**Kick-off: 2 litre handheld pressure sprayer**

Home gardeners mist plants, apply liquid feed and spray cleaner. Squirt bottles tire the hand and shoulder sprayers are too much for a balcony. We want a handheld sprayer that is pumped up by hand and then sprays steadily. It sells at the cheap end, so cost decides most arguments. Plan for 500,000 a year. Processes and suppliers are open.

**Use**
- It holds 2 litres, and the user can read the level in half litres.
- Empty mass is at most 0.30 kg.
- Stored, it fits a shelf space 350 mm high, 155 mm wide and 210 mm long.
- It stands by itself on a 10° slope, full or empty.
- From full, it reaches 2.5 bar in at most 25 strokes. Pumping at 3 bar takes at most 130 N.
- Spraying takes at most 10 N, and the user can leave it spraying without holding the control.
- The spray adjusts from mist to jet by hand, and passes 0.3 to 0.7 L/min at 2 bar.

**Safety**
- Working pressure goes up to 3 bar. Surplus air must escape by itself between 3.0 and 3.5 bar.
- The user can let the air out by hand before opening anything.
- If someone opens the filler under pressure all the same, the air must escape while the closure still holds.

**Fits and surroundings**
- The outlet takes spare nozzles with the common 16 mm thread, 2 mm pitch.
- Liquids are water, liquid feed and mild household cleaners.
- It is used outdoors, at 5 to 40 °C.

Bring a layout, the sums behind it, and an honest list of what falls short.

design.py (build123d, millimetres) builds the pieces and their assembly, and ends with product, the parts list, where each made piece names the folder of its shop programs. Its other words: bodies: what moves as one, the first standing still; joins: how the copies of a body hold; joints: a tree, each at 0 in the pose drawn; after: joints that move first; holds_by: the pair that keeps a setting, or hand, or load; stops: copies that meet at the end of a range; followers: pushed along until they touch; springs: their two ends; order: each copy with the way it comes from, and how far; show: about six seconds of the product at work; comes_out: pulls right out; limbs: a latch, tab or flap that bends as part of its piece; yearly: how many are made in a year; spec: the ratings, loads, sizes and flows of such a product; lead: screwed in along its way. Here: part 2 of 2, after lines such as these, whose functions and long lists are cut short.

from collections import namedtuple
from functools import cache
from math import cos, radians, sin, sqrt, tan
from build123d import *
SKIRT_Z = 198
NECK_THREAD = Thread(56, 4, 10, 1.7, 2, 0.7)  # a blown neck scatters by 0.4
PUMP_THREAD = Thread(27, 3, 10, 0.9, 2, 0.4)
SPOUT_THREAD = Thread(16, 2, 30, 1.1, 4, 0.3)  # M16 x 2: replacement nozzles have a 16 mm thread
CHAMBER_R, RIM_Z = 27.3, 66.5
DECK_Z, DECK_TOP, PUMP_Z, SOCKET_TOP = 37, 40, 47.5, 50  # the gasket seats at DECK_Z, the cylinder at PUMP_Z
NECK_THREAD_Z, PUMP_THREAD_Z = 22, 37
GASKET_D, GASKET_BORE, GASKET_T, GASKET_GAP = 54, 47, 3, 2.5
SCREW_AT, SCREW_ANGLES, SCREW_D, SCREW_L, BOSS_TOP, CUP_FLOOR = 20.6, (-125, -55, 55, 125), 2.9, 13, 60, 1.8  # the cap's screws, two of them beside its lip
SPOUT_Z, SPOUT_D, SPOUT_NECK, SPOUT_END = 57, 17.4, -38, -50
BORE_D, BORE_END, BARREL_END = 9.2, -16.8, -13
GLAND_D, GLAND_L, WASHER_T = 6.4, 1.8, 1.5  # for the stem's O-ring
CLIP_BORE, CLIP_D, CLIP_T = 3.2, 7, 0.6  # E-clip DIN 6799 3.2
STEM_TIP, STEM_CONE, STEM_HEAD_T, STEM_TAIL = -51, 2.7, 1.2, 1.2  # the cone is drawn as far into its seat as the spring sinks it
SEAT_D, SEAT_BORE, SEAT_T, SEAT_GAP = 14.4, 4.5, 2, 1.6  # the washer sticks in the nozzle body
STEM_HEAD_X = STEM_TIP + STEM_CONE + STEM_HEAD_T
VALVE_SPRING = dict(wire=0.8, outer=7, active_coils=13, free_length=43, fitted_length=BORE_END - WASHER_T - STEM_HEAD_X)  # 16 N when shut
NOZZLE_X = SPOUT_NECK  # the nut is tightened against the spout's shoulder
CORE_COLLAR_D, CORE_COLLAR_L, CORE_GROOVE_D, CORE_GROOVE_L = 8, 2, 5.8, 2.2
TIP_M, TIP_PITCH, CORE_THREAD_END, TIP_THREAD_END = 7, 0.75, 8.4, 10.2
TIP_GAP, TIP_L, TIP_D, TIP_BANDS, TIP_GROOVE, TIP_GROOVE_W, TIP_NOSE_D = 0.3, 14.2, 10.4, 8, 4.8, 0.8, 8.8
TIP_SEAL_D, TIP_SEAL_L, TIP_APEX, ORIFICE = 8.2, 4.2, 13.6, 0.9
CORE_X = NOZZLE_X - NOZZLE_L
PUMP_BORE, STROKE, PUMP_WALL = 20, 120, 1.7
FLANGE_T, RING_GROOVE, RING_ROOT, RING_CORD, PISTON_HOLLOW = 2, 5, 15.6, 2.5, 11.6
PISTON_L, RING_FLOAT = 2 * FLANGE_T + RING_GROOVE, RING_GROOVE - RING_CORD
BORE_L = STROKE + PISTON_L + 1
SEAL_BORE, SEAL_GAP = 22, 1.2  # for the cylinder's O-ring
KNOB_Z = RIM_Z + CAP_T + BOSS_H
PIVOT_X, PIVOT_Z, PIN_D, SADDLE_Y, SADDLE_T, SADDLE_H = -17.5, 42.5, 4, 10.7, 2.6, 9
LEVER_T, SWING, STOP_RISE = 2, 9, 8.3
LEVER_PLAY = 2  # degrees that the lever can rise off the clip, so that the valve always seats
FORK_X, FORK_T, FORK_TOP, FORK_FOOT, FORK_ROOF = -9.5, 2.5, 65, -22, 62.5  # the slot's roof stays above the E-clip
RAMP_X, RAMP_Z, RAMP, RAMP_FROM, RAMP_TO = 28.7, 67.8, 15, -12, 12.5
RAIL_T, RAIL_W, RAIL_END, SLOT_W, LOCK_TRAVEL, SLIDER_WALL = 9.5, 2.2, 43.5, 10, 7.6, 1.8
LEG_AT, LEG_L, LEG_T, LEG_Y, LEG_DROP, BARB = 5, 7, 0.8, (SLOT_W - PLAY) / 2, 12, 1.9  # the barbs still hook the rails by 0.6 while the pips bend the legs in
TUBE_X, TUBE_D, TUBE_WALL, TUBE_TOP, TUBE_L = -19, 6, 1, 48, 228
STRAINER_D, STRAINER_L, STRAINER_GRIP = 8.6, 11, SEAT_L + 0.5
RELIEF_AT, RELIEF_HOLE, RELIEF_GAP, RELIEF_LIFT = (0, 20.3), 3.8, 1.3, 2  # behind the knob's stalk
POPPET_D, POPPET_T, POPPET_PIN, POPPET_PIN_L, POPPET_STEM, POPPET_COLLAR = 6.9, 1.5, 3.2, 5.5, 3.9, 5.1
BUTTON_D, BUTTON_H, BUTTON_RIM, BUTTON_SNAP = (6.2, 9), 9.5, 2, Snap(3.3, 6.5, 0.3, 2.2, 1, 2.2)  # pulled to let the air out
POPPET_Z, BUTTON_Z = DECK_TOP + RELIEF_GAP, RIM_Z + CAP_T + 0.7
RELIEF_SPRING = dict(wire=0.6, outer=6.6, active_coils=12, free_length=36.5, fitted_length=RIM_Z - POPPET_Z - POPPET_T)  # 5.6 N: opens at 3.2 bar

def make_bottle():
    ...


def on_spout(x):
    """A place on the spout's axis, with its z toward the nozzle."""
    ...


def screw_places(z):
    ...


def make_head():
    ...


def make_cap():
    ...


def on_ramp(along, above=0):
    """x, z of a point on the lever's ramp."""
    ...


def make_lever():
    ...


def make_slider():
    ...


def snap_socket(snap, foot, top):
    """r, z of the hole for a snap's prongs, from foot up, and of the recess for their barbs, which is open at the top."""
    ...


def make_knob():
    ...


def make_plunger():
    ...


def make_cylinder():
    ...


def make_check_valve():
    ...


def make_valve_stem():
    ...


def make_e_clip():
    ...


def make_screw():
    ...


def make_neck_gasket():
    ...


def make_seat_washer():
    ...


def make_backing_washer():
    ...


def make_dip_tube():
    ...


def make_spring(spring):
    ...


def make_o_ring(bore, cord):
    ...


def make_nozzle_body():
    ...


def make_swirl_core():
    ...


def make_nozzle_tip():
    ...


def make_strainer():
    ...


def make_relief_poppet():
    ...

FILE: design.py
def make_relief_button():
    waist, rim, under = BUTTON_D[0] / 2, BUTTON_D[1] / 2, BUTTON_H - BUTTON_RIM
    with BuildPart() as button:
        with BuildSketch(Plane.XZ) as outline:
            Polygon(*snap_socket(BUTTON_SNAP, 0, BUTTON_H)[::-1], (waist, 0), (waist + 0.1, under - 1.5), (rim, under), (rim - 0.1, BUTTON_H), align=None)
            fillet(outline.vertices().sort_by_distance((rim, BUTTON_H))[0], 0.6)
        revolve(axis=Axis.Z)
    return button.part

if __name__ == "__main__":
    head = Pos(0, 0, SKIRT_Z)
    assembly = Compound(children=[
        Pos(0, 0, 0) * make_bottle(),  # Bottle-1
        head * make_head(),  # Head-1
        head * Pos(0, 0, DECK_Z - GASKET_T) * make_neck_gasket(),  # Neck gasket-1
        head * Pos(0, 0, PUMP_Z) * make_cylinder(),  # Pump cylinder-1
        head * Pos(0, 0, PUMP_Z - SEAL_GAP / 2) * make_o_ring(SEAL_BORE, 1.5),  # Cylinder O-ring-1
        head * Pos(0, 0, PUMP_Z - BORE_L - PUMP_WALL) * make_check_valve(),  # Check valve-1
        head * Pos(0, 0, PUMP_Z - STROKE) * make_plunger(),  # Plunger-1
        head * Pos(0, 0, PUMP_Z - STROKE - FLANGE_T - RING_CORD / 2) * make_o_ring(15.5, RING_CORD),  # Piston O-ring-1
        head * Pos(0, 0, KNOB_Z) * make_knob(),  # Knob-1
        head * Pos(0, 0, RIM_Z) * make_cap(),  # Guide cap-1
        *[head * place * make_screw() for place in screw_places(BOSS_TOP + CUP_FLOOR)],  # Cap screw
        head * Pos(PIVOT_X, 0, PIVOT_Z) * make_lever(),  # Thumb lever-1
        head * Pos(RAMP_X, 0, RAMP_Z) * Rot(0, -RAMP, 0) * make_slider(),  # Lock slider-1
        head * on_spout(STEM_TIP) * make_valve_stem(),  # Valve stem-1
        head * on_spout(FORK_X + CLIP_T) * make_e_clip(),  # E-clip-1
        head * on_spout(BORE_END - WASHER_T) * make_spring(VALVE_SPRING),  # Valve spring-1
        head * on_spout(BORE_END) * make_backing_washer(),  # Backing washer-1
        head * on_spout(BORE_END + GLAND_L / 2) * make_o_ring(3.8, 1.5),  # Stem O-ring-1
        head * on_spout(SPOUT_END - SEAT_GAP + SEAT_T) * make_seat_washer(),  # Seat washer-1
        head * on_spout(NOZZLE_X) * make_nozzle_body(),  # Nozzle body-1
        head * on_spout(CORE_X) * make_swirl_core(),  # Swirl core-1
        head * on_spout(CORE_X - CORE_COLLAR_L - 0.9) * make_o_ring(5.5, 1.5),  # Tip O-ring-1
        head * on_spout(CORE_X - TIP_GAP) * make_nozzle_tip(),  # Nozzle tip-1
        head * Pos(TUBE_X, 0, TUBE_TOP - TUBE_L) * make_dip_tube(),  # Dip tube-1
        head * Pos(TUBE_X, 0, TUBE_TOP - TUBE_L + STRAINER_GRIP - STRAINER_L) * make_strainer(),  # Strainer-1
        head * Pos(*RELIEF_AT, POPPET_Z) * make_relief_poppet(),  # Relief poppet-1
        head * Pos(*RELIEF_AT, DECK_TOP + RELIEF_GAP / 2) * make_o_ring(3, 1.5),  # Relief O-ring-1
        head * Pos(*RELIEF_AT, POPPET_Z + POPPET_T) * make_spring(RELIEF_SPRING),  # Relief spring-1
        head * Pos(*RELIEF_AT, BUTTON_Z) * make_relief_button(),  # Relief button-1
    ])

LIME, GREEN, STEEL = "#62c318 plastic", "#36a52c plastic", "stainless steel 304"
AXIS_Z = SKIRT_Z + SPOUT_Z
SCREWS = [f"Cap screw-{k + 1}" for k in range(len(SCREW_ANGLES))]
LEGS, LEG_ROOT, DOWN_RAMP = {"near leg": -1, "far leg": 1}, on_ramp(LEG_AT + LEG_L / 2, -LEG_DROP / 3), [-cos(radians(RAMP)), 0, -sin(radians(RAMP))]
ABOVE, BELOW, FRONT = [0, 0, 1], [0, 0, -1], [-1, 0, 0]


def made(folder, material, finish, **more):
    return {"folder": folder, "material": material, "finish": finish, **more}


def o_ring(size):
    return {"bought": f"ORING {size}", "material": "rubber NBR", "finish": "black rubber"}


def put(name, way, travel, **more):
    return {"put": [name], "from": way, "travel": travel, **more}


product = {
    "name": "Handheld 2 L pressure sprayer",
    "yearly": 500000,
    "pieces": {
        "Bottle": made("bottle", "HDPE", "#e6e6e4 plastic"),  # translucent, so that the level shows
        "Head": made("head", "PP", LIME),  # translucent
        "Neck gasket": made("neck_gasket", "rubber NBR", "black rubber"),
        "Pump cylinder": made("cylinder", "PP", GREEN),
        "Cylinder O-ring": o_ring("22x1.5"),
        "Check valve": made("check_valve", "rubber NBR", "black rubber"),
        "Plunger": made("plunger", "PP-GF30", GREEN),
        "Piston O-ring": o_ring("15.5x2.5"),
        "Knob": made("knob", "PP", "#62c23a plastic"),
        "Guide cap": made("cap", "PP", GREEN),
        "Cap screw": {"bought": f"TAPPING {SCREW_D}x{SCREW_L}", "material": STEEL, "finish": "stainless steel"},
        "Thumb lever": made("lever", "PP", GREEN),
        "Lock slider": made("slider", "PP", LIME),
        "Valve stem": made("valve_stem", "brass C260", "brass"),
        "E-clip": {"bought": "DIN6799 3.2", "material": "stainless spring steel 301", "finish": "stainless steel"},
        "Valve spring": made("valve_spring", STEEL, "stainless steel"),
        "Backing washer": made("backing_washer", "acetal (POM)", "white plastic"),
        "Stem O-ring": o_ring("3.8x1.5"),
        "Seat washer": made("seat_washer", "rubber NBR", "black rubber"),
        "Nozzle body": made("nozzle_body", "PP", GREEN),
        "Swirl core": made("swirl_core", "brass C360", "brass", threads=[
            {"male": True, "d": TIP_M, "pitch": TIP_PITCH, "from": [0, 0, CORE_THREAD_END], "to": [0, 0, CORE_COLLAR_L + CORE_GROOVE_L]}]),
        "Tip O-ring": o_ring("5.5x1.5"),
        "Nozzle tip": made("nozzle_tip", "brass C360", "brass", threads=[
            {"male": False, "d": TIP_M, "pitch": TIP_PITCH, "from": [0, 0, TIP_SEAL_L], "to": [0, 0, TIP_THREAD_END]}]),
        "Dip tube": made("dip_tube", "LDPE", "white plastic", flexible=True),
        "Strainer": made("strainer", "PP", GREEN),
        "Relief poppet": made("relief_poppet", "acetal (POM)", "white plastic"),
        "Relief O-ring": o_ring("3x1.5"),
        "Relief spring": made("relief_spring", STEEL, "stainless steel"),
        "Relief button": made("relief_button", "PP", GREEN),
    },
    "bodies": {
        "bottle": ["Bottle-1"],
        # The check valve's rim lifts at each stroke, and nozzle body and cylinder unscrew for repair, once the air is let out; they have no joints here
        "head": ["Head-1", "Neck gasket-1", "Pump cylinder-1", "Cylinder O-ring-1", "Check valve-1", "Guide cap-1", *SCREWS, "Valve spring-1", "Backing washer-1", "Stem O-ring-1",
                 "Seat washer-1", "Nozzle body-1", "Swirl core-1", "Tip O-ring-1", "Dip tube-1", "Strainer-1", "Relief spring-1"],
        "plunger": ["Plunger-1", "Knob-1"],
        "piston ring": ["Piston O-ring-1"],
        "lever": ["Thumb lever-1"],
        "slider": ["Lock slider-1"],
        "stem": ["Valve stem-1", "E-clip-1"],
        "tip": ["Nozzle tip-1"],
        "poppet": ["Relief poppet-1", "Relief O-ring-1", "Relief button-1"],
    },
    "joins": [
        ["Knob-1", "Plunger-1", "snap"],
        ["Check valve-1", "Pump cylinder-1", "snap"],
        ["E-clip-1", "Valve stem-1", "snap"],
        ["Relief button-1", "Relief poppet-1", "snap"],
        ["Nozzle body-1", "Swirl core-1", "overmould"],
        ["Neck gasket-1", "Head-1", "press"],
        ["Seat washer-1", "Nozzle body-1", "press"],
        ["Dip tube-1", "Head-1", "press"],
        ["Strainer-1", "Dip tube-1", "press"],
    ],

    "joints": [
        {"name": "fill", "type": "screw", "on": "bottle", "moves": "head", "at": [0, 0, SKIRT_Z + NECK_THREAD_Z], "axis": ABOVE, "pitch": NECK_THREAD.pitch, "range": [0, 1080], "comes_out": True,
         "holds_by": ["Neck gasket-1", "Bottle-1"]},
        {"name": "pump", "type": "slide", "on": "head", "moves": "plunger", "at": [0, 0, SKIRT_Z + PUMP_Z], "axis": ABOVE, "range": [0, STROKE], "holds_by": ["Piston O-ring-1", "Pump cylinder-1"]},
        {"name": "intake", "type": "slide", "on": "plunger", "moves": "piston ring", "at": [0, 0, SKIRT_Z + PUMP_Z - STROKE], "axis": BELOW, "range": [0, RING_FLOAT],
         "holds_by": "load"},  # the bore's friction drags the ring as much as the air does
        {"name": "trigger", "type": "hinge", "on": "head", "moves": "lever", "at": [PIVOT_X, 0, SKIRT_Z + PIVOT_Z], "axis": [0, 1, 0], "range": [-LEVER_PLAY, SWING], "holds_by": "hand"},
        {"name": "lock", "type": "slide", "on": "lever", "moves": "slider", "at": [RAMP_X, 0, SKIRT_Z + RAMP_Z], "axis": DOWN_RAMP,
         "range": [0, LOCK_TRAVEL], "after": {"trigger": SWING}, "holds_by": ["Lock slider-1", "Thumb lever-1"]},
        {"name": "valve", "type": "slide", "on": "head", "moves": "stem", "at": [BORE_END, 0, AXIS_Z], "axis": [1, 0, 0], "range": [0, 3]},
        {"name": "pattern", "type": "screw", "on": "head", "moves": "tip", "at": [CORE_X, 0, AXIS_Z], "axis": FRONT, "pitch": TIP_PITCH, "range": [0, 1980], "comes_out": True,
         "holds_by": ["Tip O-ring-1", "Nozzle tip-1"]},
        {"name": "relief", "type": "slide", "on": "head", "moves": "poppet", "at": [*RELIEF_AT, SKIRT_Z + POPPET_Z], "axis": ABOVE, "range": [0, RELIEF_LIFT], "holds_by": "load"},
    ],
    "stops": [
        {"joint": "pump", "at": 0, "between": ["Knob-1", "Guide cap-1"]},
        {"joint": "pump", "at": STROKE, "between": ["Plunger-1", "Head-1"]},
        {"joint": "intake", "at": 0, "between": ["Piston O-ring-1", "Plunger-1"]},
        {"joint": "intake", "at": RING_FLOAT, "between": ["Piston O-ring-1", "Plunger-1"]},
        {"joint": "trigger", "at": -LEVER_PLAY, "between": ["Thumb lever-1", "Guide cap-1"]},
        {"joint": "trigger", "at": SWING, "between": ["Thumb lever-1", "Head-1"]},
        {"joint": "lock", "at": 0, "between": ["Lock slider-1", "Thumb lever-1"]},
        {"joint": "lock", "at": LOCK_TRAVEL, "between": ["Lock slider-1", "Thumb lever-1"]},
        {"joint": "valve", "at": 0, "between": ["Valve stem-1", "Seat washer-1"]},
        {"joint": "pattern", "at": 0, "between": ["Nozzle tip-1", "Swirl core-1"]},
        {"joint": "relief", "at": 0, "between": ["Relief O-ring-1", "Head-1"]},
        {"joint": "relief", "at": RELIEF_LIFT, "between": ["Relief poppet-1", "Guide cap-1"]},
    ],
    # A leg bends as if hinged a third of the way down; its root guides and stops the slider. The pips bend it 11.5 degrees; only snapping in takes the whole range
    "limbs": [{"name": name, "of": "Lock slider-1", "box": [[LEG_AT - 0.5, min(side, side * SLOT_W), -LEG_DROP - 1], [LEG_AT + LEG_L + 0.5, max(side, side * SLOT_W), -LEG_DROP / 3]],
               "at": [LEG_ROOT[0], side * (LEG_Y - LEG_T / 2), SKIRT_Z + LEG_ROOT[1]], "axis": [side * v for v in DOWN_RAMP], "range": [0, 18]} for name, side in LEGS.items()],
    "followers": [{"joint": "valve", "between": ["E-clip-1", "Thumb lever-1"], "toward": -1},
                  *[{"joint": name, "between": [name, "Thumb lever-1"], "toward": -1} for name in LEGS]],
    "springs": [
        {"copy": "Valve spring-1", "from": ["head", [BORE_END - WASHER_T, 0, AXIS_Z]], "to": ["stem", [STEM_HEAD_X, 0, AXIS_Z]]},
        {"copy": "Relief spring-1", "from": ["head", [*RELIEF_AT, SKIRT_Z + RIM_Z]], "to": ["poppet", [*RELIEF_AT, SKIRT_Z + POPPET_Z + POPPET_T]]},
    ],
    "order": [
        {"put": ["Bottle-1"]},
        {"group": "head", "steps": [
            {"put": ["Head-1"]},
            put("Stem O-ring-1", FRONT, 45),
            put("Backing washer-1", FRONT, 45),
            put("Valve spring-1", FRONT, 45),
            put("Valve stem-1", FRONT, 55),
            put("E-clip-1", ABOVE, 20),
            {"group": "nozzle", "steps": [
                {"put": ["Swirl core-1"]},
                put("Nozzle body-1", [1, 0, 0], 15),  # moulded round the core, not pushed on
                put("Tip O-ring-1", FRONT, 20),
                put("Nozzle tip-1", FRONT, 20),
                put("Seat washer-1", [1, 0, 0], 20)]},
            put("@nozzle", FRONT, 16, lead=SPOUT_THREAD.pitch, at=[SPOUT_END, 0, AXIS_Z]),
            {"group": "lever", "steps": [
                {"put": ["Thumb lever-1"]},
                put("Lock slider-1", [-sin(radians(RAMP)), 0, cos(radians(RAMP))], 12)]},
            put("@lever", ABOVE, 35),
            {"group": "plunger", "steps": [{"put": ["Plunger-1"]}, put("Piston O-ring-1", BELOW, 12)]},
            put("@plunger", BELOW, 160),
            {"group": "poppet", "steps": [{"put": ["Relief poppet-1"]}, put("Relief O-ring-1", BELOW, 8)]},
            put("@poppet", ABOVE, 40),
            put("Relief spring-1", ABOVE, 40),
            put("Guide cap-1", ABOVE, 75),
            {"put": SCREWS, "from": ABOVE, "travel": 20},
            put("Relief button-1", ABOVE, 15),
            put("Knob-1", ABOVE, 50),  # the piston stands on an anvil for this, before the cylinder covers it
            {"group": "cylinder", "steps": [{"put": ["Pump cylinder-1"]}, put("Check valve-1", BELOW, 10), put("Cylinder O-ring-1", ABOVE, 10)]},
            {"put": ["@cylinder"], "path": [[0, 0, -15], [0, 0, -125]], "lead": PUMP_THREAD.pitch, "at": [0, 0, SKIRT_Z + PUMP_Z]},
            put("Neck gasket-1", BELOW, 140),
            put("Dip tube-1", BELOW, 150),
            put("Strainer-1", BELOW, 15)]},
        {"put": ["@head"], "path": [[0, 0, 12], [0, 0, 210]], "lead": NECK_THREAD.pitch, "at": [0, 0, SKIRT_Z]},
    ],
    "show": [
        *2 * [{"move": {"pump": STROKE, "intake": RING_FLOAT}, "seconds": 0.7}, {"move": {"pump": 0, "intake": 0}, "seconds": 0.7}],
        {"move": {"trigger": SWING}, "seconds": 0.6}, {"move": {"lock": LOCK_TRAVEL}, "seconds": 0.5},
        {"move": {"pattern": 360}, "seconds": 0.8}, {"move": {"pattern": 0}, "seconds": 0.6},
        {"move": {"lock": 0}, "seconds": 0.5}, {"move": {"trigger": 0}, "seconds": 0.5},
        {"move": {"relief": RELIEF_LIFT}, "seconds": 0.3}, {"move": {"relief": 0}, "seconds": 0.3},
    ],
    "spec": {
        "size": [None, 138, 313],
        "grams": 300,
        "work": [{"drive": "trigger", "by": "finger", "out": "valve", "travel": 2.8, "newtons": 5}],
        "loads": [{"in": "Bottle-1", "bar": 3}, {"joint": "pump", "newtons": 130}, {"joint": "trigger", "newtons": 25}],
        "flows": [{"of": "water", "bar": 3, "in": [TUBE_X, 0, SKIRT_Z + TUBE_TOP - TUBE_L + 1], "out": [CORE_X - TIP_GAP - TIP_L + 0.2, 0, AXIS_Z],
                   "open": {"trigger": SWING}, "shut": {"trigger": 0}, "bore": 0.8}],
    },
}
